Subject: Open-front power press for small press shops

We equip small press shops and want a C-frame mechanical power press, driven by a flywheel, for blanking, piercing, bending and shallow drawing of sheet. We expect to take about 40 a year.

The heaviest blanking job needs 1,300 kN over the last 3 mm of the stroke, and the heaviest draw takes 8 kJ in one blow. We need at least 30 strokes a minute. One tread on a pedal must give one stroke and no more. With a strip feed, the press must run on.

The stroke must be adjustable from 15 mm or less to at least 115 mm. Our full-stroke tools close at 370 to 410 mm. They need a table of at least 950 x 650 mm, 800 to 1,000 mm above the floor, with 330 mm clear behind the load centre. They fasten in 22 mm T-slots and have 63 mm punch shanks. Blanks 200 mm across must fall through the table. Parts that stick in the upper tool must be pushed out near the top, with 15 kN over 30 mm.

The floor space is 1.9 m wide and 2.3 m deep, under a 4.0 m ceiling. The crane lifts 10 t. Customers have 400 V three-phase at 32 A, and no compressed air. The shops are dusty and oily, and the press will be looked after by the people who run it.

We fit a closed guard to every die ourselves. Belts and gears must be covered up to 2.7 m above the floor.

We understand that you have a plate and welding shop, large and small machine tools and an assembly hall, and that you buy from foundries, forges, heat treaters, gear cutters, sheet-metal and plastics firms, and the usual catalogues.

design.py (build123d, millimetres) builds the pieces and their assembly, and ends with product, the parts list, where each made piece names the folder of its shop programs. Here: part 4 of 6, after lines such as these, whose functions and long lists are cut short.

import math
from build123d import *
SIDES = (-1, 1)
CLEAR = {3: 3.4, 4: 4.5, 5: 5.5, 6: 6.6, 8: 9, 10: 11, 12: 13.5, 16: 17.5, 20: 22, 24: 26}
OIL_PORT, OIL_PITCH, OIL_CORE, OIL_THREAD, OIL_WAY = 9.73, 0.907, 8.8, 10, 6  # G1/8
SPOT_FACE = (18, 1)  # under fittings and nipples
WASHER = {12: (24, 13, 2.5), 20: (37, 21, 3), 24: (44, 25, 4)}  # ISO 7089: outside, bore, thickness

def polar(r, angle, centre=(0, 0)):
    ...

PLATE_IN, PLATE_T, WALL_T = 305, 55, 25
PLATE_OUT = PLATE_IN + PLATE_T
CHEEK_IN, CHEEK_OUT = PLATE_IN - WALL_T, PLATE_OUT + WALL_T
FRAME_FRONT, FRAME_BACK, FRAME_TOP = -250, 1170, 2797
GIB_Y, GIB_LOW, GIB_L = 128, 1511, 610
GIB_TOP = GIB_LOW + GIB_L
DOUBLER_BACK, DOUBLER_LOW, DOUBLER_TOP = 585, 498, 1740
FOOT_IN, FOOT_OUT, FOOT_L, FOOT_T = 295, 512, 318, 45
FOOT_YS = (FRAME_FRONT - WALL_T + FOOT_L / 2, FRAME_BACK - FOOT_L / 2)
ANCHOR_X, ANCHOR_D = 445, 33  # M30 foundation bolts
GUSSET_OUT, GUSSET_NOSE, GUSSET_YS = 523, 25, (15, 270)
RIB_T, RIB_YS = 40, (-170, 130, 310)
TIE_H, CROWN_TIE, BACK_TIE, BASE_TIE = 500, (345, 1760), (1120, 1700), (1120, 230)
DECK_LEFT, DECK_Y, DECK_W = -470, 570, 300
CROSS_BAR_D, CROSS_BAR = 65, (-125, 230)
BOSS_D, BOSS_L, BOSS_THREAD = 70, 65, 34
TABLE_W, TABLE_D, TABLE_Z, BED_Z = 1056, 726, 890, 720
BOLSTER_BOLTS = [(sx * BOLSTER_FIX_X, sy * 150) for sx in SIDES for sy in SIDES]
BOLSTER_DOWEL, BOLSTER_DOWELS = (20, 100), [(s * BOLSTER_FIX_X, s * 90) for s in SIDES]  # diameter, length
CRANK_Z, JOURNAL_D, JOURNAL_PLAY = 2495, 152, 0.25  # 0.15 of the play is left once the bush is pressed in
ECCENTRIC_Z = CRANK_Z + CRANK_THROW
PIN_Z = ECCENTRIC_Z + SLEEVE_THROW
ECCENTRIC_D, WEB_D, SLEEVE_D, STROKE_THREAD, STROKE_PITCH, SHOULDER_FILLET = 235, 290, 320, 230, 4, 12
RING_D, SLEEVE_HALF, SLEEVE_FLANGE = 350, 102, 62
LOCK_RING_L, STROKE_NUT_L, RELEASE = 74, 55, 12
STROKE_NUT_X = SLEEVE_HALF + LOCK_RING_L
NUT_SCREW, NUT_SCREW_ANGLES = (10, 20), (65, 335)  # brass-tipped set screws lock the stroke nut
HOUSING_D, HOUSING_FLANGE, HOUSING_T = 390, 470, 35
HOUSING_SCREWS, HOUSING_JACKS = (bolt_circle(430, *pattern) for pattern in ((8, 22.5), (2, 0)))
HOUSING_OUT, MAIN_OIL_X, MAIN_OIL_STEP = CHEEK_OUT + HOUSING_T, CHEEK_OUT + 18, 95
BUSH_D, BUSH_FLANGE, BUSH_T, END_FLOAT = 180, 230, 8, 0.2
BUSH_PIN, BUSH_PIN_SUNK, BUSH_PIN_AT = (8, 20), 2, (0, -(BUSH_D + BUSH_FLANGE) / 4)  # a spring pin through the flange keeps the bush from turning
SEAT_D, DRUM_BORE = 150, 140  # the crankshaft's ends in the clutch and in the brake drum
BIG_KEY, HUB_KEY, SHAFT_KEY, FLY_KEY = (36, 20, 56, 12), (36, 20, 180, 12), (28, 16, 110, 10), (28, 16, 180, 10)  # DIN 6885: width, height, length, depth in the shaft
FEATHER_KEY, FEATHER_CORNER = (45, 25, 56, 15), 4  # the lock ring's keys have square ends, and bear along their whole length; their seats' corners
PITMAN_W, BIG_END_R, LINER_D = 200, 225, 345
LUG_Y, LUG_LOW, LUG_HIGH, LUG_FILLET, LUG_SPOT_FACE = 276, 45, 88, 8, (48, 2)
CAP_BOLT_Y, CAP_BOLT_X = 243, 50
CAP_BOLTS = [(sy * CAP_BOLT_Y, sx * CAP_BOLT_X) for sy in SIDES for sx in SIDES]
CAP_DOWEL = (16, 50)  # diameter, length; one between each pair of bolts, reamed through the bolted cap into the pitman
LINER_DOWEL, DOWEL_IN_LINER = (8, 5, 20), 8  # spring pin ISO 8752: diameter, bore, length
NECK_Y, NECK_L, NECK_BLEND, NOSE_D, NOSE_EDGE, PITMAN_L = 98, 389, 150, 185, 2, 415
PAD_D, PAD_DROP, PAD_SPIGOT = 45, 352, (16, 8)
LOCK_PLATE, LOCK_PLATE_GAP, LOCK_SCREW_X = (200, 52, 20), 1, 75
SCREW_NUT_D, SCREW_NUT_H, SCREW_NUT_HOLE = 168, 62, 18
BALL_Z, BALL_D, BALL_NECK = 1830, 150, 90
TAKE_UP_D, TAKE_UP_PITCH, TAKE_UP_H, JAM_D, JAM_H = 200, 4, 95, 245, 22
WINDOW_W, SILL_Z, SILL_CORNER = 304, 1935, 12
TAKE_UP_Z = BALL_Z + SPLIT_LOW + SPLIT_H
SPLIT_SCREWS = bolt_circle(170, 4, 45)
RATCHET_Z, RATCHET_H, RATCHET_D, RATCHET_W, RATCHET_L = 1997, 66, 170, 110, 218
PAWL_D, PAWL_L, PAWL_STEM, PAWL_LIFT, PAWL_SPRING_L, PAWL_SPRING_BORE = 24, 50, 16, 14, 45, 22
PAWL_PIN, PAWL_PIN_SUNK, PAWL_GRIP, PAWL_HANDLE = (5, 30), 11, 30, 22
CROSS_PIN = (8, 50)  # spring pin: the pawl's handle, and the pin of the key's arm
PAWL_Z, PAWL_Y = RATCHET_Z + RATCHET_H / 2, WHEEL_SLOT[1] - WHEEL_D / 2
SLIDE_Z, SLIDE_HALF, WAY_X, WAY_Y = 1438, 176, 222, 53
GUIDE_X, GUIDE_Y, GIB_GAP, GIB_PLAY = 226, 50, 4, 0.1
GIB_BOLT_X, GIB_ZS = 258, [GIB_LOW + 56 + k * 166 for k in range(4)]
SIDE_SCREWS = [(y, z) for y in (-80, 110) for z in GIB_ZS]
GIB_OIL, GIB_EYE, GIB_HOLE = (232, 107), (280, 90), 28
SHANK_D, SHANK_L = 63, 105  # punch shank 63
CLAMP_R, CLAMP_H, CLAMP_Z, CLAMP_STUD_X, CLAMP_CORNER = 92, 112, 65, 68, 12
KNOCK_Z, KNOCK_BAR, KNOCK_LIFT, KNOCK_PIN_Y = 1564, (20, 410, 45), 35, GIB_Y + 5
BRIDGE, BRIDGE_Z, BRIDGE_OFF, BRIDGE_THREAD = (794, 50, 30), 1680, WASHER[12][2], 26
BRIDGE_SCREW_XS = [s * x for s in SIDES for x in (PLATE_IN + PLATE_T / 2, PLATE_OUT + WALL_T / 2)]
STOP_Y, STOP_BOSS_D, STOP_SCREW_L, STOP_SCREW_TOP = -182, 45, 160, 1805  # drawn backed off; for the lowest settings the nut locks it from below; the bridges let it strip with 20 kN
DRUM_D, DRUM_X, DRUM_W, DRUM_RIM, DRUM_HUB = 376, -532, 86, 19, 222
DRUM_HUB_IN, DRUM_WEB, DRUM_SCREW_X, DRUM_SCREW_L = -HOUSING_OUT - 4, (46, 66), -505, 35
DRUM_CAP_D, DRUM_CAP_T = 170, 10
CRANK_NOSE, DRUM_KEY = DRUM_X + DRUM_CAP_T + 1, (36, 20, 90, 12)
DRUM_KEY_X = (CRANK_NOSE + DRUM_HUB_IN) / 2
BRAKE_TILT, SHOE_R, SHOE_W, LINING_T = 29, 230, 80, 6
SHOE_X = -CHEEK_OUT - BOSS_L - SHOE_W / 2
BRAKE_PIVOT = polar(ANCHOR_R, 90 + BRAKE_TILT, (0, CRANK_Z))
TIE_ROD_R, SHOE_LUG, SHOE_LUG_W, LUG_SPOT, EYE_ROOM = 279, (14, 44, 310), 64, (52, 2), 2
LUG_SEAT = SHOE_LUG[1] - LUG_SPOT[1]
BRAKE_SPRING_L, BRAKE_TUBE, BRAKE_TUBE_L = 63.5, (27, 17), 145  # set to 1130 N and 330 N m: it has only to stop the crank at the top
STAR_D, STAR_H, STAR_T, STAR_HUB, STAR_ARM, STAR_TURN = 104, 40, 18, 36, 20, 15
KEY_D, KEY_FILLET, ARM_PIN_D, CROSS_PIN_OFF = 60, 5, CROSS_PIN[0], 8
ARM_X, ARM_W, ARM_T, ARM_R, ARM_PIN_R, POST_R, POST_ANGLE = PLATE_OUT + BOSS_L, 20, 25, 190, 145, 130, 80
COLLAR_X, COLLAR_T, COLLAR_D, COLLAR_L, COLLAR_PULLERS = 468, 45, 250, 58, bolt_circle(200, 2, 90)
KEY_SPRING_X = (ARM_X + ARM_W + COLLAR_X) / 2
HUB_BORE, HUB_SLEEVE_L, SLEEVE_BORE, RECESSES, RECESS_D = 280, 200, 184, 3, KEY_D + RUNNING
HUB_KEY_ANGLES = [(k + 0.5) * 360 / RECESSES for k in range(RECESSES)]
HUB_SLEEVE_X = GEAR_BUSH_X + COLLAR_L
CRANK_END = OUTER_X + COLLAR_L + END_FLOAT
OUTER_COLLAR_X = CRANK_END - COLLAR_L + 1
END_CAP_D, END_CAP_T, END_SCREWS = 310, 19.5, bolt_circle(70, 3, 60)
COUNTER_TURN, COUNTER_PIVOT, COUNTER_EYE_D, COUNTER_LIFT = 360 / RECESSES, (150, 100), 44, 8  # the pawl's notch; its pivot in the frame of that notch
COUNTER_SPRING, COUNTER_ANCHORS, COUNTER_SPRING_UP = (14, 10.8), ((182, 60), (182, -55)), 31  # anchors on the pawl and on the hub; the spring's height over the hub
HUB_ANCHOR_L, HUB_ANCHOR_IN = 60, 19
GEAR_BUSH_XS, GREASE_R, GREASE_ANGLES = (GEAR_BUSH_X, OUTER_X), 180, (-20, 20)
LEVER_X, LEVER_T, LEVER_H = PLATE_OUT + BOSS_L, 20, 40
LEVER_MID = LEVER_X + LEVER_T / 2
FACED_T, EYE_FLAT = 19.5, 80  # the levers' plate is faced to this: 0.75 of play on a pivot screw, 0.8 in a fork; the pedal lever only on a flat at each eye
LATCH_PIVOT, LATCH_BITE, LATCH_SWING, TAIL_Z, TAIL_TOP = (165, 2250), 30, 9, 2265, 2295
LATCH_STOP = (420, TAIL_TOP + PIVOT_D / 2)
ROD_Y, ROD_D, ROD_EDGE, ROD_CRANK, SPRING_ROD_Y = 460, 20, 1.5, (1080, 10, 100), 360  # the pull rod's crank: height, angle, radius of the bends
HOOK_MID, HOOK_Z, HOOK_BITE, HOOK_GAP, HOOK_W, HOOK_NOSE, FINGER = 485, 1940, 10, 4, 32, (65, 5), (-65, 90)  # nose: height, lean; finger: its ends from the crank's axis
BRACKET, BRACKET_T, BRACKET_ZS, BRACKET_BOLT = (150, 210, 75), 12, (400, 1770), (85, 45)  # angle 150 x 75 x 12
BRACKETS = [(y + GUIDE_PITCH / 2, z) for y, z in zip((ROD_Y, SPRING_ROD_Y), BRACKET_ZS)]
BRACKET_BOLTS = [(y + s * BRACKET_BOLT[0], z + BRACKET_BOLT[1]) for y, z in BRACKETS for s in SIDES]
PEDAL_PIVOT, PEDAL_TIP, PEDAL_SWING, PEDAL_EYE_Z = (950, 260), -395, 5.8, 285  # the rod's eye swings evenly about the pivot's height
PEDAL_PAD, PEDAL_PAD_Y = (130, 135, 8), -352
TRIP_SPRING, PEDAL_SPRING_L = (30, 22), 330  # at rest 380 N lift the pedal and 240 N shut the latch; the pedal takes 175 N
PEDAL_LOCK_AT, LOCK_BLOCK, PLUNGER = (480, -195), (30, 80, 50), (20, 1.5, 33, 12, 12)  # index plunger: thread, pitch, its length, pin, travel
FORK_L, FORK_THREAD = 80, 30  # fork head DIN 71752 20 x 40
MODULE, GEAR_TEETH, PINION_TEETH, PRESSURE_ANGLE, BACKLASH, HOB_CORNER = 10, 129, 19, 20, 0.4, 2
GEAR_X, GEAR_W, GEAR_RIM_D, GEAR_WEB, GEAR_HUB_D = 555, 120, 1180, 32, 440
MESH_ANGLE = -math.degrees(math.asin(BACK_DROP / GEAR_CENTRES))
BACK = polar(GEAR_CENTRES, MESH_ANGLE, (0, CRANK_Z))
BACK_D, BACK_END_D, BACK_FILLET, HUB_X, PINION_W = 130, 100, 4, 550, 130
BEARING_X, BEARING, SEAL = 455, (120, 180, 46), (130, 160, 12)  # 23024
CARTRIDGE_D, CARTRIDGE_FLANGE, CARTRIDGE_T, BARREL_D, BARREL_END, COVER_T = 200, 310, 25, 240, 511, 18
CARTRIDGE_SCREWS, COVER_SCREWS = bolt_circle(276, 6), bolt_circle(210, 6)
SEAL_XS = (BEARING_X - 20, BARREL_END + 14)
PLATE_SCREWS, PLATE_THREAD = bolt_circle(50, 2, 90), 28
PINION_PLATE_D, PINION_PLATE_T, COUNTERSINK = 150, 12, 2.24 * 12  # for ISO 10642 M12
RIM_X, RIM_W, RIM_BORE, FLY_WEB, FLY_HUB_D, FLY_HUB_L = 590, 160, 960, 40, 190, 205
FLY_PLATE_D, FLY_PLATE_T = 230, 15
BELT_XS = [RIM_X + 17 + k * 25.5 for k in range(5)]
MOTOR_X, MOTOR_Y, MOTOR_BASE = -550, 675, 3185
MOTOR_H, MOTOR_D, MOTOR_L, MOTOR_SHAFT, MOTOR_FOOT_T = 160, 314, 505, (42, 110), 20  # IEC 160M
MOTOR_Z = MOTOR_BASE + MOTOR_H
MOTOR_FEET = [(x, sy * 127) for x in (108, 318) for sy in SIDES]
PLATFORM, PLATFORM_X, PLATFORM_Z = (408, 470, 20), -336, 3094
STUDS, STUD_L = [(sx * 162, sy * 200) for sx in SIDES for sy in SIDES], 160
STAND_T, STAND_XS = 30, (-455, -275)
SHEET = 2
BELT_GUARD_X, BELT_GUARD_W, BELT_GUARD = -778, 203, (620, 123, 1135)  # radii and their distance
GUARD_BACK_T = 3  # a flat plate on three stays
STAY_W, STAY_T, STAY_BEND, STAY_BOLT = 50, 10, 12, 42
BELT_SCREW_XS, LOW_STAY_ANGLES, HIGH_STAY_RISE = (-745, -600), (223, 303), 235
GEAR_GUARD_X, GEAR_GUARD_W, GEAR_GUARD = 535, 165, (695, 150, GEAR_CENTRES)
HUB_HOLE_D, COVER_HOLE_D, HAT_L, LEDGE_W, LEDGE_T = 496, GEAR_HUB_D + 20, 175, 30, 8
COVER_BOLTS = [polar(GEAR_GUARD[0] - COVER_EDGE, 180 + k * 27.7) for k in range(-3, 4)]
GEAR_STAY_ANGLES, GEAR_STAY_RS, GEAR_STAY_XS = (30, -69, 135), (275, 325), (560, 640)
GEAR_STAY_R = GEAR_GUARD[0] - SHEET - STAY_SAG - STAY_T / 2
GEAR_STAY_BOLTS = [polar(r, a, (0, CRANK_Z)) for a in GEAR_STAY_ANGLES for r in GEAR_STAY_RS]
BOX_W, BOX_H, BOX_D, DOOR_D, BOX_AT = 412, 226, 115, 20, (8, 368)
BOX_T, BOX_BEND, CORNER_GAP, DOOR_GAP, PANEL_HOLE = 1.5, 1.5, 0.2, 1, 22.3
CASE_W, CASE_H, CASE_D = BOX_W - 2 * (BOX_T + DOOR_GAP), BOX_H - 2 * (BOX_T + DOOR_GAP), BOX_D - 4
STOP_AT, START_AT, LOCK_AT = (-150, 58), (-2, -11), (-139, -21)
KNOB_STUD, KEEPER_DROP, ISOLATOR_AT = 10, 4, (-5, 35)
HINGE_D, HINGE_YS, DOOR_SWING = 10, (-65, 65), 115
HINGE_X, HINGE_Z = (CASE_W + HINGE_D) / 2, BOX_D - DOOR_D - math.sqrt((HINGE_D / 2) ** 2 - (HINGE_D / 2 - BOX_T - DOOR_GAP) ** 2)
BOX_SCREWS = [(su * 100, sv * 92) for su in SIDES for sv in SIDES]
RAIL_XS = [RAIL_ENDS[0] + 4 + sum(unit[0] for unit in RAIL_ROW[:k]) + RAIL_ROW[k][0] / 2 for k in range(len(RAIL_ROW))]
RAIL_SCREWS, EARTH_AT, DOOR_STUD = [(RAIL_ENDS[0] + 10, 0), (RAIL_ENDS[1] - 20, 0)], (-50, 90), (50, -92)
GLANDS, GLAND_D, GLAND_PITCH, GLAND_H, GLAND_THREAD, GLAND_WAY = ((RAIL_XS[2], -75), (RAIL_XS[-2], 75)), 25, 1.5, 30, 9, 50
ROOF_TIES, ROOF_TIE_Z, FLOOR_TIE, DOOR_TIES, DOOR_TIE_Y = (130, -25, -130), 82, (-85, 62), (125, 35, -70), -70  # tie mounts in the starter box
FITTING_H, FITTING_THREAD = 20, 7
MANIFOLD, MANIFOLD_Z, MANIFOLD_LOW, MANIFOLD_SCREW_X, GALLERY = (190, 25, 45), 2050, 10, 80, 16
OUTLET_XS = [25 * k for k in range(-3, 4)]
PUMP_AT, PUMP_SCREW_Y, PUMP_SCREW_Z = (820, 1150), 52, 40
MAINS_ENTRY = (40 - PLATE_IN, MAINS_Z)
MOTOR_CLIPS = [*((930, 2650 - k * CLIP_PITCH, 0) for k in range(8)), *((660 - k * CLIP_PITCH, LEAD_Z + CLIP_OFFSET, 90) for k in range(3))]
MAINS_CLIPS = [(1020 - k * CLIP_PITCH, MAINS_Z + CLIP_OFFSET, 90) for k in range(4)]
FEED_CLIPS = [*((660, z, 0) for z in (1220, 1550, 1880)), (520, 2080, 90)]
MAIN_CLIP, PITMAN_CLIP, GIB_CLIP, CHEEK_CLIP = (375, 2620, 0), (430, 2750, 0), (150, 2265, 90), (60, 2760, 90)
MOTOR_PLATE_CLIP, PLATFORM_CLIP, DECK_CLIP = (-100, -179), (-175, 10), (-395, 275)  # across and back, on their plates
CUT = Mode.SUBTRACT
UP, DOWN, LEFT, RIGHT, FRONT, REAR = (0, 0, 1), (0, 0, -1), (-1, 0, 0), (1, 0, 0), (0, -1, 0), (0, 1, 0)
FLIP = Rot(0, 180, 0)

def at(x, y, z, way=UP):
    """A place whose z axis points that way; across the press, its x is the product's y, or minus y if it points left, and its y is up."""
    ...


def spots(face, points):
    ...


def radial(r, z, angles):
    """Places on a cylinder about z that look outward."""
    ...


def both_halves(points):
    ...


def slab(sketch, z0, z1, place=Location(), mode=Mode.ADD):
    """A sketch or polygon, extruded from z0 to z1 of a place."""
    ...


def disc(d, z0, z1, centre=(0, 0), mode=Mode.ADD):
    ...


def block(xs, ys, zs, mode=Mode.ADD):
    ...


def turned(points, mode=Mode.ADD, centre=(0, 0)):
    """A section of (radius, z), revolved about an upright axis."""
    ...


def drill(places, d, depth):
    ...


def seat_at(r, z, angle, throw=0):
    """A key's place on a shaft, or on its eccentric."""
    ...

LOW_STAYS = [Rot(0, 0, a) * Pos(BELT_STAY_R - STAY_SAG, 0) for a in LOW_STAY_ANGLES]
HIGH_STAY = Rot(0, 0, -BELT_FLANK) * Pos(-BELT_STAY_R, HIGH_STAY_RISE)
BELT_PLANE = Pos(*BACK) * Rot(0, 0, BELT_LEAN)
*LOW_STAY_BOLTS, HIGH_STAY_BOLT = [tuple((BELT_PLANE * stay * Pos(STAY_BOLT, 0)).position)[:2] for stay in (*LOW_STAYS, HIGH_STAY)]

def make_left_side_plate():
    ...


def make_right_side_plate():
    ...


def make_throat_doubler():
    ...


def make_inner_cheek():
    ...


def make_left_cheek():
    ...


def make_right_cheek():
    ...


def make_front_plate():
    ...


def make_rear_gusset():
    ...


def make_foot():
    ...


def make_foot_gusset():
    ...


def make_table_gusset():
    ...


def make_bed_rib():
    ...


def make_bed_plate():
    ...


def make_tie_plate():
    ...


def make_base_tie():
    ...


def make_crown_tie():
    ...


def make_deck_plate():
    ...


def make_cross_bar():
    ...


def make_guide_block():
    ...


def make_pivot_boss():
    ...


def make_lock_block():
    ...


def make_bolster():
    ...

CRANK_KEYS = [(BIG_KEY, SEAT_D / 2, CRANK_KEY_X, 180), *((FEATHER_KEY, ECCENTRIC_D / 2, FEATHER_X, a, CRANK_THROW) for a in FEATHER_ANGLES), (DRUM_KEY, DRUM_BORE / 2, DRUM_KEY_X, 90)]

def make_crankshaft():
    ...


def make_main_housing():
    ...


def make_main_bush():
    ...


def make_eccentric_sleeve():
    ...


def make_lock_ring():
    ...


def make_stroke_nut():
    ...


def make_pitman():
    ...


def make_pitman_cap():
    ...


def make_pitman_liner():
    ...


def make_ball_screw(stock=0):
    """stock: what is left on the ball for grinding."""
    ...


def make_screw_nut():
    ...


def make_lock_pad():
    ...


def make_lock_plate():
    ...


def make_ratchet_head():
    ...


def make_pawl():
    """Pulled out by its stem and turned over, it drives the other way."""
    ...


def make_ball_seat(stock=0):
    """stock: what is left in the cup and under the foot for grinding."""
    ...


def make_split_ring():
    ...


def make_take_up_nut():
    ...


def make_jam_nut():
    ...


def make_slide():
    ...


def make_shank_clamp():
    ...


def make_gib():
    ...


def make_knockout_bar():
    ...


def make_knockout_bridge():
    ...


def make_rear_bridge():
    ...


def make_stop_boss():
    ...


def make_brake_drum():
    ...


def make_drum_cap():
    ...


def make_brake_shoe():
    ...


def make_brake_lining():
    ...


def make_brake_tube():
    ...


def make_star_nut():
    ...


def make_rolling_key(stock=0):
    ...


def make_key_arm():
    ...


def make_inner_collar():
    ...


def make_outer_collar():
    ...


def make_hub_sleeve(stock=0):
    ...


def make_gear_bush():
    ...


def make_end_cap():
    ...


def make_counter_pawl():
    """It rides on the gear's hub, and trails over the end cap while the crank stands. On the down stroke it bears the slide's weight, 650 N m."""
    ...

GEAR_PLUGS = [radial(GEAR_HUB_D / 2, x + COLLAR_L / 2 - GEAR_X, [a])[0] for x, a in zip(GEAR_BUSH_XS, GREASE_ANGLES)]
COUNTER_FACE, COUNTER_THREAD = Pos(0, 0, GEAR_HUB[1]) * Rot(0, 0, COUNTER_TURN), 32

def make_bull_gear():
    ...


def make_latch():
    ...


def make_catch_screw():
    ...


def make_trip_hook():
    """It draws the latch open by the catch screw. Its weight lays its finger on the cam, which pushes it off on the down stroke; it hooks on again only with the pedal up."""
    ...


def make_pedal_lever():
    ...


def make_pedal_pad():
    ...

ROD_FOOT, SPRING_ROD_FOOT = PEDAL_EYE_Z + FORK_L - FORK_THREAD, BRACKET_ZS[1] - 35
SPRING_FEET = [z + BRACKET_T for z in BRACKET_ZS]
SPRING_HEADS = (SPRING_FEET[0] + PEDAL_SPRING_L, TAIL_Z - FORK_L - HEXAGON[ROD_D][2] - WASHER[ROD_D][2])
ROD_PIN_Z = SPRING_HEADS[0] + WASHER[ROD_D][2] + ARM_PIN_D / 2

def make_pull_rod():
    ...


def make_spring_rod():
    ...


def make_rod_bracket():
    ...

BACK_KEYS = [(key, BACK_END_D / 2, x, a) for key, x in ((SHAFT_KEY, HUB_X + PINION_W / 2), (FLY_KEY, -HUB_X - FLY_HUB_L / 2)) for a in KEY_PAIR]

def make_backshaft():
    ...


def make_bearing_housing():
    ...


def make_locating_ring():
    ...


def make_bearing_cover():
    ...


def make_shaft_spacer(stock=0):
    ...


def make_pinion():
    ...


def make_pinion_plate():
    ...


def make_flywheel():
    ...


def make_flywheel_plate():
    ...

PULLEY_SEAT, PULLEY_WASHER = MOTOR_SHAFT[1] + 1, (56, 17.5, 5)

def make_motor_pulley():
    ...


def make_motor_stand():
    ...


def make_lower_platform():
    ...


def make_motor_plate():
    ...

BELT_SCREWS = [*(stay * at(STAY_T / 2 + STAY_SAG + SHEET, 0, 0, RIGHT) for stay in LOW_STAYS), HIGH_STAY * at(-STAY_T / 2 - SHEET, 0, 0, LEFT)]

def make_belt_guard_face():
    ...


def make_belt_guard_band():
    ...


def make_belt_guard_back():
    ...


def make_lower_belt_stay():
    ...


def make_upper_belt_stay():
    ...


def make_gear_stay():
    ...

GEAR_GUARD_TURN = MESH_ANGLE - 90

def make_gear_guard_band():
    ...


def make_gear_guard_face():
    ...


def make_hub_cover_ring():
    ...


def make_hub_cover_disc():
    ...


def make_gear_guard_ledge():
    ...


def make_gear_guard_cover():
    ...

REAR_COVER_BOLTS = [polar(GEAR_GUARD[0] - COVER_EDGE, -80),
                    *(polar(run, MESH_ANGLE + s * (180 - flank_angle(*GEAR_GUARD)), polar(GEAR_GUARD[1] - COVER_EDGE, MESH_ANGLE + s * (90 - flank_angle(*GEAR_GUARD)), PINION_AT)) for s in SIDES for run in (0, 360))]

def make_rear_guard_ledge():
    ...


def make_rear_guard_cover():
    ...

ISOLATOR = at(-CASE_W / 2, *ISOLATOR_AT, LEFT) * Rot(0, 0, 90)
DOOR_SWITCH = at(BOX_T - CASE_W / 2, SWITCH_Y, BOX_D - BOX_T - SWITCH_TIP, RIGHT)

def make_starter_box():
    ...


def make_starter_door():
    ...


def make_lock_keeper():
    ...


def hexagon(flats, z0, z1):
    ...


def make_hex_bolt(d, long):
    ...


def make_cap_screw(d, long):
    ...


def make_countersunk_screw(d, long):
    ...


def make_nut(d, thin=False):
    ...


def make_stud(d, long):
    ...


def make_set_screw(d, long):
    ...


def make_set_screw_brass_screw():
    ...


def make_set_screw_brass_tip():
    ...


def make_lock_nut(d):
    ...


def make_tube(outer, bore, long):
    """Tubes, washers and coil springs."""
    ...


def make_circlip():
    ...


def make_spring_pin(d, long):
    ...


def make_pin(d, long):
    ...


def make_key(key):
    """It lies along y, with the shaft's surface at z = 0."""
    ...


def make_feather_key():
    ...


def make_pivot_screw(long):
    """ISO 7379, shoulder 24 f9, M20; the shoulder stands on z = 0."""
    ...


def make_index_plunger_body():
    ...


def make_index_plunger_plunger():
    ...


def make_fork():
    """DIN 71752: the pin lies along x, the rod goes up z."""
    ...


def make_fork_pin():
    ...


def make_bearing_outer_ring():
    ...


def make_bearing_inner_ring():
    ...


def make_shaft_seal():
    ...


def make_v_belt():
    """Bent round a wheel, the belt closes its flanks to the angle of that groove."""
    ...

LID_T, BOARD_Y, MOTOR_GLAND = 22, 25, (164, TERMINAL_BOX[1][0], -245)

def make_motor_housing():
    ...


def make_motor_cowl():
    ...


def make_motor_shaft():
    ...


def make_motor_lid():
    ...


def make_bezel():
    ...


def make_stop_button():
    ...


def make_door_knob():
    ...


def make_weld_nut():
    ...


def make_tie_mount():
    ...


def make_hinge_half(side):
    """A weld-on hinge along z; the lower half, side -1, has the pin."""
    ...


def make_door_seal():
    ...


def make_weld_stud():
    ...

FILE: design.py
def make_grease_nipple():
    with BuildPart() as nipple:
        hexagon(11, 0, 3)
        turned([(0, -5.5), (5, -5.5), (5, 1), (2.5, 4), (2.5, 6), (3.25, 7), (3.25, 8), (1.6, 10.5), (0, 10.5)])
        disc(2, -5.5, 10.5, mode=CUT)
    return nipple.part


def make_oil_distributor():
    long, thick, high = MANIFOLD
    with BuildPart() as bar:
        block((-long / 2, long / 2), (0, thick), (-MANIFOLD_LOW, high - MANIFOLD_LOW))
        drill([at(s * MANIFOLD_SCREW_X, thick, 0, REAR) for s in SIDES], CLEAR[6], thick)
        inlet, outlets = [at(long / 2, thick / 2, GALLERY, RIGHT)], [Pos(x, thick / 2, high - MANIFOLD_LOW) for x in OUTLET_XS]
        drill(inlet + outlets, OIL_PORT, FITTING_THREAD + 2)
        drill(inlet, OIL_WAY, long - 10)
        drill(outlets, 3, high - MANIFOLD_LOW - GALLERY)
    return bar.part


# The hand pump: its back is x = 0, the plunger is pulled up z
PUMP_AXIS, PUMP_TOP, PUMP_PULL, PUMP_OUTLET = (50, 0), 130, 25, (20, -52, 0)


def make_oil_pump():
    with BuildPart() as pump:
        block((0, 8), (-PUMP_SCREW_Y - 10, PUMP_SCREW_Y + 10), (-15, PUMP_SCREW_Z + 10))
        slab(both_halves([(52, -2 * PUMP_AXIS[0], 30), (52, 0)]), -15, 15, Rot(0, 0, 90))
        disc(72, 15, 21, PUMP_AXIS)
        disc(24, 15, PUMP_TOP, PUMP_AXIS)
        disc(82, PUMP_TOP - 12, PUMP_TOP, PUMP_AXIS)
        disc(20, PUMP_TOP, PUMP_TOP + 8, (PUMP_AXIS[0], 28))  # filler cap
        disc(10.2, 30, PUMP_TOP, PUMP_AXIS, CUT)
        drill([at(8, s * PUMP_SCREW_Y, PUMP_SCREW_Z, RIGHT) for s in SIDES], CLEAR[6], 8)
        drill([at(*PUMP_OUTLET, FRONT)], OIL_PORT, FITTING_THREAD + 2)
    return pump.part


def make_oil_tank():
    with BuildPart() as tank:
        disc(78, 15, PUMP_TOP - 12, PUMP_AXIS)
        disc(72, 15, PUMP_TOP - 12, PUMP_AXIS, CUT)
    return tank.part


def make_pump_plunger():
    with BuildPart() as plunger:
        disc(10, 30, PUMP_TOP + 40, PUMP_AXIS)
        with Locations((*PUMP_AXIS, PUMP_TOP + 40)):
            Sphere(16)
    return plunger.part


if __name__ == "__main__":
    crank = lambda x=0: at(x, 0, CRANK_Z, RIGHT)
    eccentric = lambda x=0: at(x, 0, ECCENTRIC_Z, RIGHT)
    side = lambda x: at(x, 0, 0, RIGHT)
    outward = lambda s, x, y, z: at(s * x, y, z, (s, 0, 0))
    handed = lambda s, x, y, z: Pos(s * x, y, z) * Rot(0, 0, 90 - 90 * s)
    pin = at(0, 0, PIN_Z, RIGHT)
    pinion_turn = (MESH_ANGLE * (1 + GEAR_TEETH / PINION_TEETH) + 180 + 180 / PINION_TEETH) % (360 / PINION_TEETH)
    backshaft = lambda x=0: at(x, *BACK, RIGHT) * Rot(0, 0, pinion_turn)
    belt_plane = lambda x: side(x) * BELT_PLANE
    gear_guard = lambda x: crank(x) * Rot(0, 0, GEAR_GUARD_TURN)
    motor = at(MOTOR_X, MOTOR_Y, MOTOR_Z, LEFT)
    brake = crank(SHOE_X) * Rot(0, 0, BRAKE_TILT)
    tie_rod = lambda along: brake * at(-along, -TIE_ROD_R, 0, LEFT)
    spring_seat = LUG_SEAT + 3
    star_seat = spring_seat + BRAKE_SPRING_L + BRAKE_TUBE_L
    arm_pin, collar_pin = (Vector(KEY_SPRING_X, *polar(r, a, (0, CRANK_Z))) for r, a in ((ARM_PIN_R, 0), (POST_R, POST_ANGLE)))
    pull = (collar_pin - arm_pin).normalized()
    key_spring_ends = arm_pin + 4 * pull, collar_pin - 4 * pull
    counter_pivot, pawl_anchor, hub_anchor = spots(crank(GEAR_X) * COUNTER_FACE, (COUNTER_PIVOT, *COUNTER_ANCHORS))
    counter_ends = [(anchor * Pos(0, s * ARM_PIN_D / 2, COUNTER_SPRING_UP)).position for anchor, s in zip((pawl_anchor, hub_anchor), SIDES)]
    counter_pull = counter_ends[1] - counter_ends[0]
    trip_springs = [[(LEVER_MID, y, z) for z in ends] for y, *ends in zip((ROD_Y, SPRING_ROD_Y), SPRING_FEET, SPRING_HEADS)]
    forks = [at(LEVER_MID, ROD_Y, PEDAL_EYE_Z), at(HOOK_MID, ROD_Y, HOOK_Z, DOWN), at(LEVER_MID, SPRING_ROD_Y, TAIL_Z, DOWN)]
    pedal_lock = at(*PEDAL_LOCK_AT, PEDAL_PIVOT[1], RIGHT)
    pivots = (LATCH_PIVOT, PEDAL_PIVOT, LATCH_STOP)
    nut_screws = [eccentric(STROKE_NUT_X) * p for p in radial(STROKE_THREAD / 2, STROKE_NUT_L / 2, NUT_SCREW_ANGLES)]
    box = at(-PLATE_OUT, *BOX_AT, LEFT)
    box_floor, door = box * Pos(0, 0, BOX_T), box * Pos(0, 0, BOX_D)
    stop, start, lock, door_stud = *spots(door, (STOP_AT, START_AT, LOCK_AT)), door * at(*DOOR_STUD, -BOX_T, DOWN)

    isolator, door_switch, on_rail = box * ISOLATOR, box * DOOR_SWITCH, [box_floor * Pos(x, 0) for x in RAIL_XS]
    mounts = [p * Rot(0, 0, 90) for p in (*(box * at(x, CASE_H / 2 - BOX_T, ROOF_TIE_Z, FRONT) for x in ROOF_TIES), box_floor * Pos(*FLOOR_TIE), *(door * at(x, DOOR_TIE_Y, -BOX_T, DOWN) for x in DOOR_TIES))]
    hinges = [box * at(HINGE_X, y, HINGE_Z, REAR) for y in HINGE_YS]
    glands = [*(box * at(*p, 0, DOWN) for p in GLANDS), motor * at(*MOTOR_GLAND, FRONT), at(MAINS_ENTRY[0], BASE_TIE[0] + WALL_T, MAINS_ENTRY[1], REAR)]
    pump, manifold = Pos(PLATE_OUT, *PUMP_AT), Pos(0, CROWN_TIE[0] + WALL_T, MANIFOLD_Z)
    gib_port = lambda s, e: Pos(s * GIB_OIL[0], e * GIB_OIL[1], GIB_TOP)
    main_port = lambda s: Pos(s * MAIN_OIL_X, 0, CRANK_Z + HOUSING_FLANGE / 2 - 1)
    fittings = [*(manifold * Pos(x, MANIFOLD[1] / 2, MANIFOLD[2] - MANIFOLD_LOW) for x in OUTLET_XS),
                gib_port(-1, -1), gib_port(-1, 1), main_port(-1), Pos(0, 0, PIN_Z + BIG_END_R - 1), main_port(1), gib_port(1, 1), gib_port(1, -1),
                pump * at(*PUMP_OUTLET, FRONT), manifold * at(MANIFOLD[0] / 2, MANIFOLD[1] / 2, GALLERY, RIGHT)]
    clips = lambda x, s, points: [at(x, y, z, (s, 0, 0)) * Rot(0, 0, turn) for y, z, turn in points]
    cable_clips = [Pos(PLATFORM_X, MOTOR_Y, MOTOR_BASE) * Pos(*MOTOR_PLATE_CLIP) * Rot(0, 0, -90), Pos(PLATFORM_X, MOTOR_Y, PLATFORM_Z) * Pos(*PLATFORM_CLIP) * Rot(180, 0, 0),
                   Pos(0, DECK_Y, FRAME_TOP + WALL_T) * Pos(*DECK_CLIP) * Rot(0, 0, -90), *clips(-PLATE_IN, 1, MOTOR_CLIPS + MAINS_CLIPS)]
    tube_clips = [*clips(-CHEEK_IN, 1, [GIB_CLIP, CHEEK_CLIP]), *clips(-PLATE_IN, 1, [MAIN_CLIP]), *clips(PLATE_IN, -1, [PITMAN_CLIP, MAIN_CLIP]), *clips(CHEEK_IN, -1, [GIB_CLIP]), *clips(PLATE_OUT, 1, FEED_CLIPS)]
    gib_mid = GIB_LOW + GIB_L / 2
    cap_seats = [Pos(x, y, PIN_Z + LUG_HIGH - LUG_SPOT_FACE[1]) for y, x in CAP_BOLTS]
    gear_plugs = [crank(GEAR_X) * p * Pos(0, 0, -SPOT_FACE[1]) for p in GEAR_PLUGS]
    studs = [(PLATFORM_X + u, MOTOR_Y + v) for u, v in STUDS]
    motor_feet = [(MOTOR_X + u, MOTOR_Y + v) for u, v in MOTOR_FEET]

    def copies(piece, places):
        return [place * piece for place in places]

    assembly = Compound(children=[
        side(-PLATE_OUT) * make_left_side_plate(),  # Left side plate-1
        side(PLATE_IN) * make_right_side_plate(),  # Right side plate-1
        *copies(make_throat_doubler(), [side(x) for x in (-CHEEK_OUT, -PLATE_IN, CHEEK_IN, PLATE_OUT)]),  # Throat doubler
        *copies(make_inner_cheek(), [side(-PLATE_IN), side(CHEEK_IN)]),  # Inner cheek
        side(-CHEEK_OUT) * make_left_cheek(),  # Left cheek-1
        side(PLATE_OUT) * make_right_cheek(),  # Right cheek-1
        at(0, FRAME_FRONT, 0, FRONT) * make_front_plate(),  # Front plate-1
        *copies(make_rear_gusset(), [handed(s, PLATE_OUT, FRAME_BACK - WALL_T / 2, 0) * Rot(90, 0, 0) for s in SIDES]),  # Rear gusset
        *copies(make_foot(), [handed(s, ANCHOR_X, y, 0) for s in SIDES for y in FOOT_YS]),  # Foot
        *copies(make_foot_gusset(), [handed(s, PLATE_OUT, y - e * (FOOT_L - WALL_T) / 2, FOOT_T) * Rot(90, 0, 0) for s in SIDES for e, y in zip(SIDES, FOOT_YS)]),  # Foot gusset
        *copies(make_table_gusset(), [handed(s, CHEEK_OUT, y + WALL_T / 2, BED_Z) * Rot(90, 0, 0) for s in SIDES for y in GUSSET_YS]),  # Table gusset
        *copies(make_bed_rib(), [at(0, y, DOUBLER_LOW, REAR) for y in RIB_YS]),  # Bed rib
        Pos(0, 0, BED_Z) * make_bed_plate(),  # Bed plate-1
        at(0, *CROWN_TIE, REAR) * make_crown_tie(),  # Crown tie-1
        at(0, *BACK_TIE, REAR) * make_tie_plate(),  # Tie plate-1
        at(0, *BASE_TIE, REAR) * make_base_tie(),  # Base tie-1
        Pos(0, DECK_Y, FRAME_TOP) * make_deck_plate(),  # Deck plate-1
        at(0, *CROSS_BAR, RIGHT) * make_cross_bar(),  # Cross bar-1
        *copies(make_guide_block(), [handed(s, GIB_BOLT_X, 0, GIB_LOW) for s in SIDES]),  # Guide block
        *copies(make_pivot_boss(), [at(-CHEEK_OUT, *BRAKE_PIVOT, LEFT), *(at(PLATE_OUT, *p, RIGHT) for p in pivots)]),  # Pivot boss
        pedal_lock * make_lock_block(),  # Lock block-1
        Pos(0, 0, TABLE_Z) * make_bolster(),  # Bolster-1
        *copies(make_pin(*BOLSTER_DOWEL), spots(Pos(0, 0, BED_Z), BOLSTER_DOWELS)),  # Bolster dowel
        *copies(make_tube(*WASHER[24]), [at(*p, BED_Z, DOWN) for p in BOLSTER_BOLTS]),  # Bolster washer
        *copies(make_hex_bolt(24, 110), [at(*p, BED_Z - WASHER[24][2], DOWN) for p in BOLSTER_BOLTS]),  # Bolster bolt

        crank() * make_crankshaft(),  # Crankshaft-1
        *copies(make_main_housing(), [outward(s, CHEEK_OUT, 0, CRANK_Z) for s in SIDES]),  # Main housing
        *copies(make_main_bush(), [outward(s, CHEEK_IN, 0, CRANK_Z) for s in SIDES]),  # Main bush
        *copies(make_spring_pin(*BUSH_PIN), [outward(s, CHEEK_IN, 0, CRANK_Z) * at(*BUSH_PIN_AT, BUSH_PIN_SUNK - BUSH_T, DOWN) for s in SIDES]),  # Bush pin
        *copies(make_cap_screw(16, 40), [p for s in SIDES for p in spots(outward(s, HOUSING_OUT - 17, 0, CRANK_Z), HOUSING_SCREWS)]),  # Housing screw
        eccentric() * make_eccentric_sleeve(),  # Eccentric sleeve-1
        eccentric(SLEEVE_HALF) * make_lock_ring(),  # Lock ring-1
        eccentric(STROKE_NUT_X) * make_stroke_nut(),  # Stroke nut-1
        *copies(make_set_screw_brass_screw(), nut_screws),  # Stroke nut screw
        *copies(make_set_screw_brass_tip(), nut_screws),  # Stroke nut screw tip
        *copies(make_key(BIG_KEY), [crank() * seat_at(*seat) for key, *seat in CRANK_KEYS if key == BIG_KEY]),  # Crank key
        *copies(make_feather_key(), [crank() * seat_at(*seat) for key, *seat in CRANK_KEYS if key == FEATHER_KEY]),  # Feather key

        pin * make_pitman(),  # Pitman-1
        pin * make_pitman_cap(),  # Pitman cap-1
        *copies(make_pitman_liner(), [pin * Rot(0, 0, 180), pin]),  # Pitman liner
        *copies(make_spring_pin(LINER_DOWEL[0], LINER_DOWEL[2]), [at(0, 0, PIN_Z + s * (LINER_D / 2 - DOWEL_IN_LINER), (0, 0, -s)) for s in SIDES]),  # Liner dowel
        *copies(make_pin(*CAP_DOWEL), [Pos(0, s * CAP_BOLT_Y, PIN_Z - CAP_DOWEL[1] / 2) for s in SIDES]),  # Cap dowel
        *copies(make_tube(*WASHER[24]), cap_seats),  # Cap washer
        *copies(make_hex_bolt(24, 130), [p * Pos(0, 0, WASHER[24][2]) for p in cap_seats]),  # Cap bolt
        Pos(0, 0, BALL_Z) * make_ball_screw(),  # Ball screw-1
        Pos(0, 0, PIN_Z - PITMAN_L - SCREW_NUT_H) * make_screw_nut(),  # Screw nut-1
        at(0, 0, PIN_Z - PAD_DROP, FRONT) * make_lock_pad(),  # Lock pad-1
        at(0, -NECK_Y - LOCK_PLATE_GAP, PIN_Z - PAD_DROP, FRONT) * make_lock_plate(),  # Lock plate-1
        *copies(make_cap_screw(12, 30), [at(s * LOCK_SCREW_X, 13 - NECK_Y - LOCK_PLATE_GAP - LOCK_PLATE[2], PIN_Z - PAD_DROP, FRONT) for s in SIDES]),  # Lock screw
        Pos(0, 0, RATCHET_Z) * make_ratchet_head(),  # Ratchet head-1
        at(0, PAWL_Y, PAWL_Z, FRONT) * make_pawl(),  # Pawl-1
        at(0, PAWL_Y - PAWL_L, PAWL_Z, FRONT) * make_tube(20.6, 17.4, PAWL_SPRING_L),  # Pawl spring-1
        at(PAWL_PIN[1] / 2, PAWL_PIN_SUNK - RATCHET_L, PAWL_Z, RIGHT) * make_spring_pin(*PAWL_PIN),  # Pawl pin-1
        Pos(0, 0, RATCHET_Z + RATCHET_H + END_FLOAT) * make_circlip(),  # Ratchet circlip-1
        Pos(0, 0, BALL_Z) * make_ball_seat(),  # Ball seat-1
        *copies(make_split_ring(), [handed(s, 0, 0, BALL_Z) for s in SIDES]),  # Split ring
        Pos(0, 0, TAKE_UP_Z) * make_take_up_nut(),  # Take-up nut-1
        *copies(make_cap_screw(8, 100), spots(Pos(0, 0, TAKE_UP_Z + TAKE_UP_H - 9), SPLIT_SCREWS)),  # Split ring screw
        Pos(0, 0, SILL_Z) * make_jam_nut(),  # Jam nut-1

        Pos(0, 0, SLIDE_Z) * make_slide(),  # Slide-1
        at(0, 0, SLIDE_Z, FRONT) * make_shank_clamp(),  # Shank clamp-1
        *copies(make_stud(20, 190), [at(s * CLAMP_STUD_X, -GIB_Y - 24, SLIDE_Z + CLAMP_Z, FRONT) for s in SIDES]),  # Clamp stud
        *copies(make_nut(20), [at(s * CLAMP_STUD_X, -GIB_Y, SLIDE_Z + CLAMP_Z, FRONT) for s in SIDES]),  # Clamp nut
        at(0, -SHANK_D / 2 - 120, SLIDE_Z + CLAMP_Z, FRONT) * make_hex_bolt(20, 120),  # Shank screw-1
        *copies(make_gib(), [Location((s * GIB_BOLT_X, 0, gib_mid), (90 - 90 * e, 90 - 90 * s, 0)) for e in SIDES for s in SIDES]),  # Gib
        *copies(make_hex_bolt(24, 120), [at(s * GIB_BOLT_X, e * GIB_Y, z, (0, e, 0)) for e in SIDES for s in SIDES for z in GIB_ZS]),  # Gib bolt
        *copies(make_hex_bolt(20, 130), [outward(s, PLATE_IN - GIB_GAP + 130, y, z) for s in SIDES for y, z in SIDE_SCREWS]),  # Gib screw
        *copies(make_nut(20), [outward(s, CHEEK_OUT, y, z) for s in SIDES for y, z in SIDE_SCREWS]),  # Gib nut
        Pos(0, 0, KNOCK_Z) * make_knockout_bar(),  # Knockout bar-1
        *copies(make_spring_pin(8, 40), [*(at(20, s * KNOCK_PIN_Y, KNOCK_Z + KNOCK_BAR[2] / 2, RIGHT) for s in SIDES), at(LEVER_MID + 20, ROD_Y, ROD_PIN_Z, RIGHT)]),  # Spring pin
        *copies(make_spring_pin(*CROSS_PIN), spots(Pos(0, 0, CROSS_PIN[1] / 2), [(0, -RATCHET_L - PAWL_HANDLE, PAWL_Z), (ARM_X + ARM_W / 2, SEAT_D / 2 + CROSS_PIN_OFF, CRANK_Z)])),  # Cross pin
        at(0, -GIB_Y - BRIDGE_OFF, BRIDGE_Z, FRONT) * make_knockout_bridge(),  # Knockout bridge-1
        *copies(make_tube(*WASHER[12]), [at(x, -GIB_Y, BRIDGE_Z, FRONT) for x in BRIDGE_SCREW_XS]),  # Bridge washer
        *copies(make_cap_screw(12, 40), [at(x, 13 - GIB_Y - BRIDGE_OFF - BRIDGE[2], BRIDGE_Z, FRONT) for x in BRIDGE_SCREW_XS]),  # Bridge screw
        Pos(0, STOP_Y, BRIDGE_Z) * make_stop_boss(),  # Stop boss-1
        Pos(0, -STOP_Y, BRIDGE_Z - BRIDGE[1] / 2) * make_rear_bridge(),  # Rear bridge-1
        *copies(make_stud(16, STOP_SCREW_L), [Pos(0, y, STOP_SCREW_TOP) for y in (STOP_Y, -STOP_Y)]),  # Stop screw
        *copies(make_nut(16), [Pos(0, y, BRIDGE_Z + BRIDGE[1] / 2) for y in (STOP_Y, -STOP_Y)]),  # Stop nut

        crank(DRUM_X) * make_brake_drum(),  # Brake drum-1
        crank() * seat_at(DRUM_BORE / 2, DRUM_KEY_X, 90) * make_key(DRUM_KEY),  # Drum key-1
        crank(DRUM_X + DRUM_CAP_T) * FLIP * make_drum_cap(),  # Drum cap-1
        *copies(make_countersunk_screw(12, 35), spots(crank(DRUM_X) * FLIP, PLATE_SCREWS)),  # Drum cap screw
        *copies(make_set_screw(16, DRUM_SCREW_L), [crank() * seat_at(DRUM_BORE / 2 + over + DRUM_SCREW_L, DRUM_SCREW_X, a) for a, over in ((90, DRUM_KEY[1] - DRUM_KEY[3]), (180, 0))]),  # Drum screw
        *copies(make_brake_shoe(), [brake, brake * FLIP]),  # Brake shoe
        *copies(make_brake_lining(), [brake, brake * FLIP]),  # Brake lining
        at(-CHEEK_OUT - BOSS_L, *BRAKE_PIVOT, LEFT) * make_pivot_screw(SHOE_W),  # Anchor screw-1
        tie_rod(star_seat + STAR_H + 8) * make_stud(16, 370),  # Brake rod-1
        tie_rod(-LUG_SEAT) * FLIP * make_nut(16),  # Brake rod nut-1
        tie_rod(-SHOE_LUG[0]) * make_nut(16, thin=True),  # Brake lock nut-1
        tie_rod(LUG_SEAT) * make_tube(50, 17, 3),  # Brake washer-1
        tie_rod(spring_seat) * make_tube(30.7, 16.8, BRAKE_SPRING_L),  # Brake spring-1
        tie_rod(spring_seat + BRAKE_SPRING_L) * make_brake_tube(),  # Brake tube-1
        tie_rod(star_seat) * make_star_nut(),  # Star nut-1

        at(ARM_X, SEAT_D / 2, CRANK_Z, RIGHT) * make_rolling_key(),  # Rolling key-1
        at(ARM_X, SEAT_D / 2, CRANK_Z, RIGHT) * make_key_arm(),  # Key arm-1
        *copies(make_pin(8, 40), [at(ARM_X + 1, arm_pin.Y, arm_pin.Z, RIGHT), at(COLLAR_X - 18, collar_pin.Y, collar_pin.Z, RIGHT), pawl_anchor * Pos(0, 0, 1)]),  # Spring anchor
        Plane(key_spring_ends[0], z_dir=pull).location * make_tube(20, 15, (key_spring_ends[1] - key_spring_ends[0]).length),  # Key spring-1
        crank(COLLAR_X) * make_inner_collar(),  # Inner collar-1
        crank(OUTER_COLLAR_X) * make_outer_collar(),  # Outer collar-1
        crank(CRANK_END) * make_end_cap(),  # End cap-1
        *copies(make_hex_bolt(16, 45), spots(crank(CRANK_END + END_CAP_T), END_SCREWS + COLLAR_PULLERS)),  # End cap bolt
        crank(GEAR_X) * make_bull_gear(),  # Bull gear-1
        crank(HUB_SLEEVE_X) * make_hub_sleeve(),  # Hub sleeve-1
        *copies(make_key(HUB_KEY), [crank(HUB_SLEEVE_X) * p for p in radial(HUB_BORE / 2, HUB_SLEEVE_L / 2, HUB_KEY_ANGLES)]),  # Hub key
        *copies(make_gear_bush(), [crank(x) * Rot(0, 0, a) for x, a in zip(GEAR_BUSH_XS, GREASE_ANGLES)]),  # Gear bush
        counter_pivot * make_counter_pawl(),  # Counter pawl-1
        hub_anchor * Pos(0, 0, -HUB_ANCHOR_IN) * make_pin(ARM_PIN_D, HUB_ANCHOR_L),  # Hub anchor-1
        Plane(counter_ends[0], z_dir=counter_pull).location * make_tube(*COUNTER_SPRING, counter_pull.length),  # Counter spring-1
        at(LEVER_X, *LATCH_PIVOT, RIGHT) * make_latch(),  # Latch-1
        at(LEVER_X + FACED_T, ROD_Y, TAIL_Z, RIGHT) * make_catch_screw(),  # Catch screw-1
        at(HOOK_MID - FACED_T / 2, ROD_Y, HOOK_Z, RIGHT) * make_trip_hook(),  # Trip hook-1
        at(LEVER_X, *PEDAL_PIVOT, RIGHT) * make_pedal_lever(),  # Pedal lever-1
        Pos(LEVER_MID, PEDAL_PAD_Y, PEDAL_PIVOT[1] + LEVER_H / 2) * make_pedal_pad(),  # Pedal pad-1
        *copies(make_pivot_screw(LEVER_T), [*(at(LEVER_X, *p, RIGHT) for p in pivots), counter_pivot]),  # Pivot screw
        Pos(LEVER_MID, ROD_Y, ROD_FOOT) * make_pull_rod(),  # Pull rod-1
        Pos(LEVER_MID, SPRING_ROD_Y, SPRING_ROD_FOOT) * make_spring_rod(),  # Spring rod-1
        at(LEVER_MID, SPRING_ROD_Y, BRACKET_ZS[1] - 3, DOWN) * make_lock_nut(ROD_D),  # Spring rod nut-1
        *copies(make_rod_bracket(), [Pos(PLATE_OUT, *p) for p in BRACKETS]),  # Rod bracket
        *copies(make_hex_bolt(12, 30), [at(PLATE_OUT + BRACKET_T, *p, RIGHT) for p in BRACKET_BOLTS]),  # Bracket bolt
        *copies(make_fork(), forks),  # Fork
        *copies(make_nut(ROD_D), [p * Pos(0, 0, FORK_L) for p in forks]),  # Fork nut
        *copies(make_fork_pin(), [at(*p.position, RIGHT) for p in forks]),  # Fork pin
        Pos(trip_springs[0][0]) * make_tube(*TRIP_SPRING, math.dist(*trip_springs[0])),  # Pedal spring-1
        Pos(trip_springs[1][0]) * make_tube(*TRIP_SPRING, math.dist(*trip_springs[1])),  # Latch spring-1
        *copies(make_tube(*WASHER[ROD_D]), [Pos(head) for _, head in trip_springs]),  # Rod washer
        pedal_lock * make_index_plunger_body(),  # Pedal lock-1
        pedal_lock * make_index_plunger_plunger(),  # Pedal lock pin-1

        backshaft() * make_backshaft(),  # Backshaft-1
        *copies(make_bearing_housing(), [outward(s, PLATE_OUT, *BACK) for s in SIDES]),  # Bearing housing
        *copies(make_cap_screw(16, 50), [p for s in SIDES for p in spots(outward(s, PLATE_OUT + CARTRIDGE_T, *BACK), CARTRIDGE_SCREWS)]),  # Bearing housing screw
        *copies(make_bearing_outer_ring(), [outward(s, BEARING_X, *BACK) for s in SIDES]),  # Bearing outer ring
        *copies(make_bearing_inner_ring(), [outward(s, BEARING_X, *BACK) for s in SIDES]),  # Bearing inner ring
        *copies(make_locating_ring(), [at(BEARING_X, *BACK, LEFT), at(BEARING_X + BEARING[2], *BACK, RIGHT)]),  # Locating ring
        *copies(make_bearing_cover(), [outward(s, BARREL_END, *BACK) for s in SIDES]),  # Bearing cover
        *copies(make_cap_screw(10, 25), [p for s in SIDES for p in spots(outward(s, BARREL_END + COVER_T - 11, *BACK), COVER_SCREWS)]),  # Bearing cover screw
        *copies(make_shaft_seal(), [p for s in SIDES for p in (outward(s, SEAL_XS[0], *BACK), outward(s, SEAL_XS[1], *BACK) * FLIP)]),  # Shaft seal
        *copies(make_shaft_spacer(), [outward(s, BEARING_X + BEARING[2], *BACK) for s in SIDES]),  # Shaft spacer
        *copies(make_key(SHAFT_KEY), [backshaft() * seat_at(*seat) for key, *seat in BACK_KEYS if key == SHAFT_KEY]),  # Shaft key
        *copies(make_key(FLY_KEY), [backshaft() * seat_at(*seat) for key, *seat in BACK_KEYS if key == FLY_KEY]),  # Flywheel key
        backshaft(HUB_X) * make_pinion(),  # Pinion-1
        backshaft(HUB_X + PINION_W) * make_pinion_plate(),  # Pinion plate-1
        *copies(make_countersunk_screw(12, 35), spots(backshaft(HUB_X + PINION_W + PINION_PLATE_T), PLATE_SCREWS)),  # Pinion screw
        backshaft(-HUB_X) * FLIP * make_flywheel(),  # Flywheel-1
        backshaft(-HUB_X - FLY_HUB_L) * FLIP * make_flywheel_plate(),  # Flywheel plate-1
        *copies(make_hex_bolt(12, 40), spots(backshaft(-HUB_X - FLY_HUB_L - FLY_PLATE_T) * FLIP, PLATE_SCREWS)),  # Flywheel bolt

        *copies(make_motor_stand(), [at(x, MOTOR_Y, FRAME_TOP + WALL_T, RIGHT) for x in STAND_XS]),  # Motor stand
        Pos(PLATFORM_X, MOTOR_Y, PLATFORM_Z) * make_lower_platform(),  # Lower platform-1
        Pos(PLATFORM_X, MOTOR_Y, MOTOR_BASE - PLATFORM[2]) * make_motor_plate(),  # Motor plate-1
        *copies(make_stud(24, STUD_L), spots(Pos(0, 0, MOTOR_BASE), studs)),  # Platform stud
        *copies(make_nut(24, thin=True), [at(x, y, z, way) for z, way in ((PLATFORM_Z + PLATFORM[2], UP), (PLATFORM_Z, DOWN)) for x, y in studs]),  # Platform nut
        motor * make_motor_housing(),  # Motor housing-1
        motor * make_motor_cowl(),  # Motor cowl-1
        motor * make_motor_lid(),  # Motor lid-1
        motor * make_motor_shaft(),  # Motor shaft-1
        *copies(make_tube(*WASHER[12]), [at(x, y, z, way) for z, way in ((MOTOR_BASE - PLATFORM[2], DOWN), (MOTOR_BASE + MOTOR_FOOT_T, UP)) for x, y in motor_feet]),  # Motor washer
        *copies(make_hex_bolt(12, 60), [at(x, y, MOTOR_BASE - PLATFORM[2] - WASHER[12][2], DOWN) for x, y in motor_feet]),  # Motor bolt
        *copies(make_nut(12), spots(Pos(0, 0, MOTOR_BASE + MOTOR_FOOT_T + WASHER[12][2]), motor_feet)),  # Motor nut
        motor * make_motor_pulley(),  # Motor pulley-1

        motor * Pos(0, 0, PULLEY_SEAT) * make_tube(*PULLEY_WASHER),  # Pulley washer-1
        motor * Pos(0, 0, PULLEY_SEAT + PULLEY_WASHER[2]) * make_hex_bolt(16, 35),  # Pulley bolt-1
        *copies(make_v_belt(), [belt_plane(-x) for x in BELT_XS]),  # V-belt

        belt_plane(BELT_GUARD_X) * make_belt_guard_face(),  # Belt guard face-1
        belt_plane(BELT_GUARD_X + SHEET) * make_belt_guard_band(),  # Belt guard band-1
        belt_plane(BELT_GUARD_X + BELT_GUARD_W - GUARD_BACK_T) * make_belt_guard_back(),  # Belt guard back-1
        *copies(make_lower_belt_stay(), [belt_plane(-PLATE_OUT) * p * Rot(180, 0, 0) for p in LOW_STAYS]),  # Lower belt stay
        belt_plane(-CHEEK_OUT) * HIGH_STAY * Rot(180, 0, 0) * make_upper_belt_stay(),  # Upper belt stay-1
        *copies(make_hex_bolt(10, 16), [belt_plane(x) * p for p in BELT_SCREWS for x in BELT_SCREW_XS]),  # Belt guard bolt
        gear_guard(GEAR_GUARD_X) * make_gear_guard_band(),  # Gear guard band-1
        gear_guard(GEAR_GUARD_X + GEAR_GUARD_W - SHEET) * make_gear_guard_face(),  # Gear guard face-1
        crank(GEAR_GUARD_X + GEAR_GUARD_W) * make_hub_cover_ring(),  # Hub cover ring-1
        crank(GEAR_GUARD_X + GEAR_GUARD_W + HAT_L) * make_hub_cover_disc(),  # Hub cover disc-1
        crank(GEAR_GUARD_X) * make_gear_guard_ledge(),  # Gear guard ledge-1
        crank(GEAR_GUARD_X - SHEET) * make_gear_guard_cover(),  # Gear guard cover-1
        crank(GEAR_GUARD_X) * make_rear_guard_ledge(),  # Rear guard ledge-1
        crank(GEAR_GUARD_X - SHEET) * make_rear_guard_cover(),  # Rear guard cover-1
        *copies(make_hex_bolt(8, 12), [p * FLIP for p in spots(crank(GEAR_GUARD_X - SHEET), COVER_BOLTS + REAR_COVER_BOLTS)]),  # Cover bolt
        *copies(make_gear_stay(), [crank(CHEEK_OUT) * Rot(0, 0, a + 180) * Pos(-GEAR_STAY_R, 0) for a in GEAR_STAY_ANGLES]),  # Gear stay
        *copies(make_hex_bolt(10, 16), [crank() * seat_at(GEAR_GUARD[0], x, a) for a in GEAR_STAY_ANGLES for x in GEAR_STAY_XS]),  # Gear guard bolt
        *copies(make_hex_bolt(12, 25), [*(at(-PLATE_OUT - STAY_T, *p, LEFT) for p in LOW_STAY_BOLTS), at(-CHEEK_OUT - STAY_T, *HIGH_STAY_BOLT, LEFT), *(at(CHEEK_OUT + STAY_T, *p, RIGHT) for p in GEAR_STAY_BOLTS)]),  # Stay bolt

        box * make_starter_box(),  # Starter box-1
        *copies(make_hex_bolt(8, 16), spots(box_floor, BOX_SCREWS)),  # Box bolt
        door * Pos(BOX_T - CASE_W / 2, LOCK_AT[1], -KEEPER_DROP) * make_lock_keeper(),  # Lock keeper-1
        door * FLIP * make_starter_door(),  # Starter door-1
        door * Pos(0, 0, -BOX_T) * make_door_seal(),  # Door seal-1
        *copies(make_hinge_half(-1), hinges),  # Hinge pin
        *copies(make_hinge_half(1), hinges),  # Hinge socket
        door_stud * make_weld_stud(),  # Door stud-1
        door_stud * Pos(0, 0, 2.7) * make_nut(6),  # Door stud nut-1
        lock * make_door_knob(),  # Door knob-1
        lock * at(0, 0, -KEEPER_DROP - BOX_T, DOWN) * make_weld_nut(),  # Keeper nut-1
        *copies(make_tie_mount(), mounts),  # Tie mount
        stop * make_bezel(),  # Stop bezel-1
        stop * make_stop_button(),  # Stop button-1
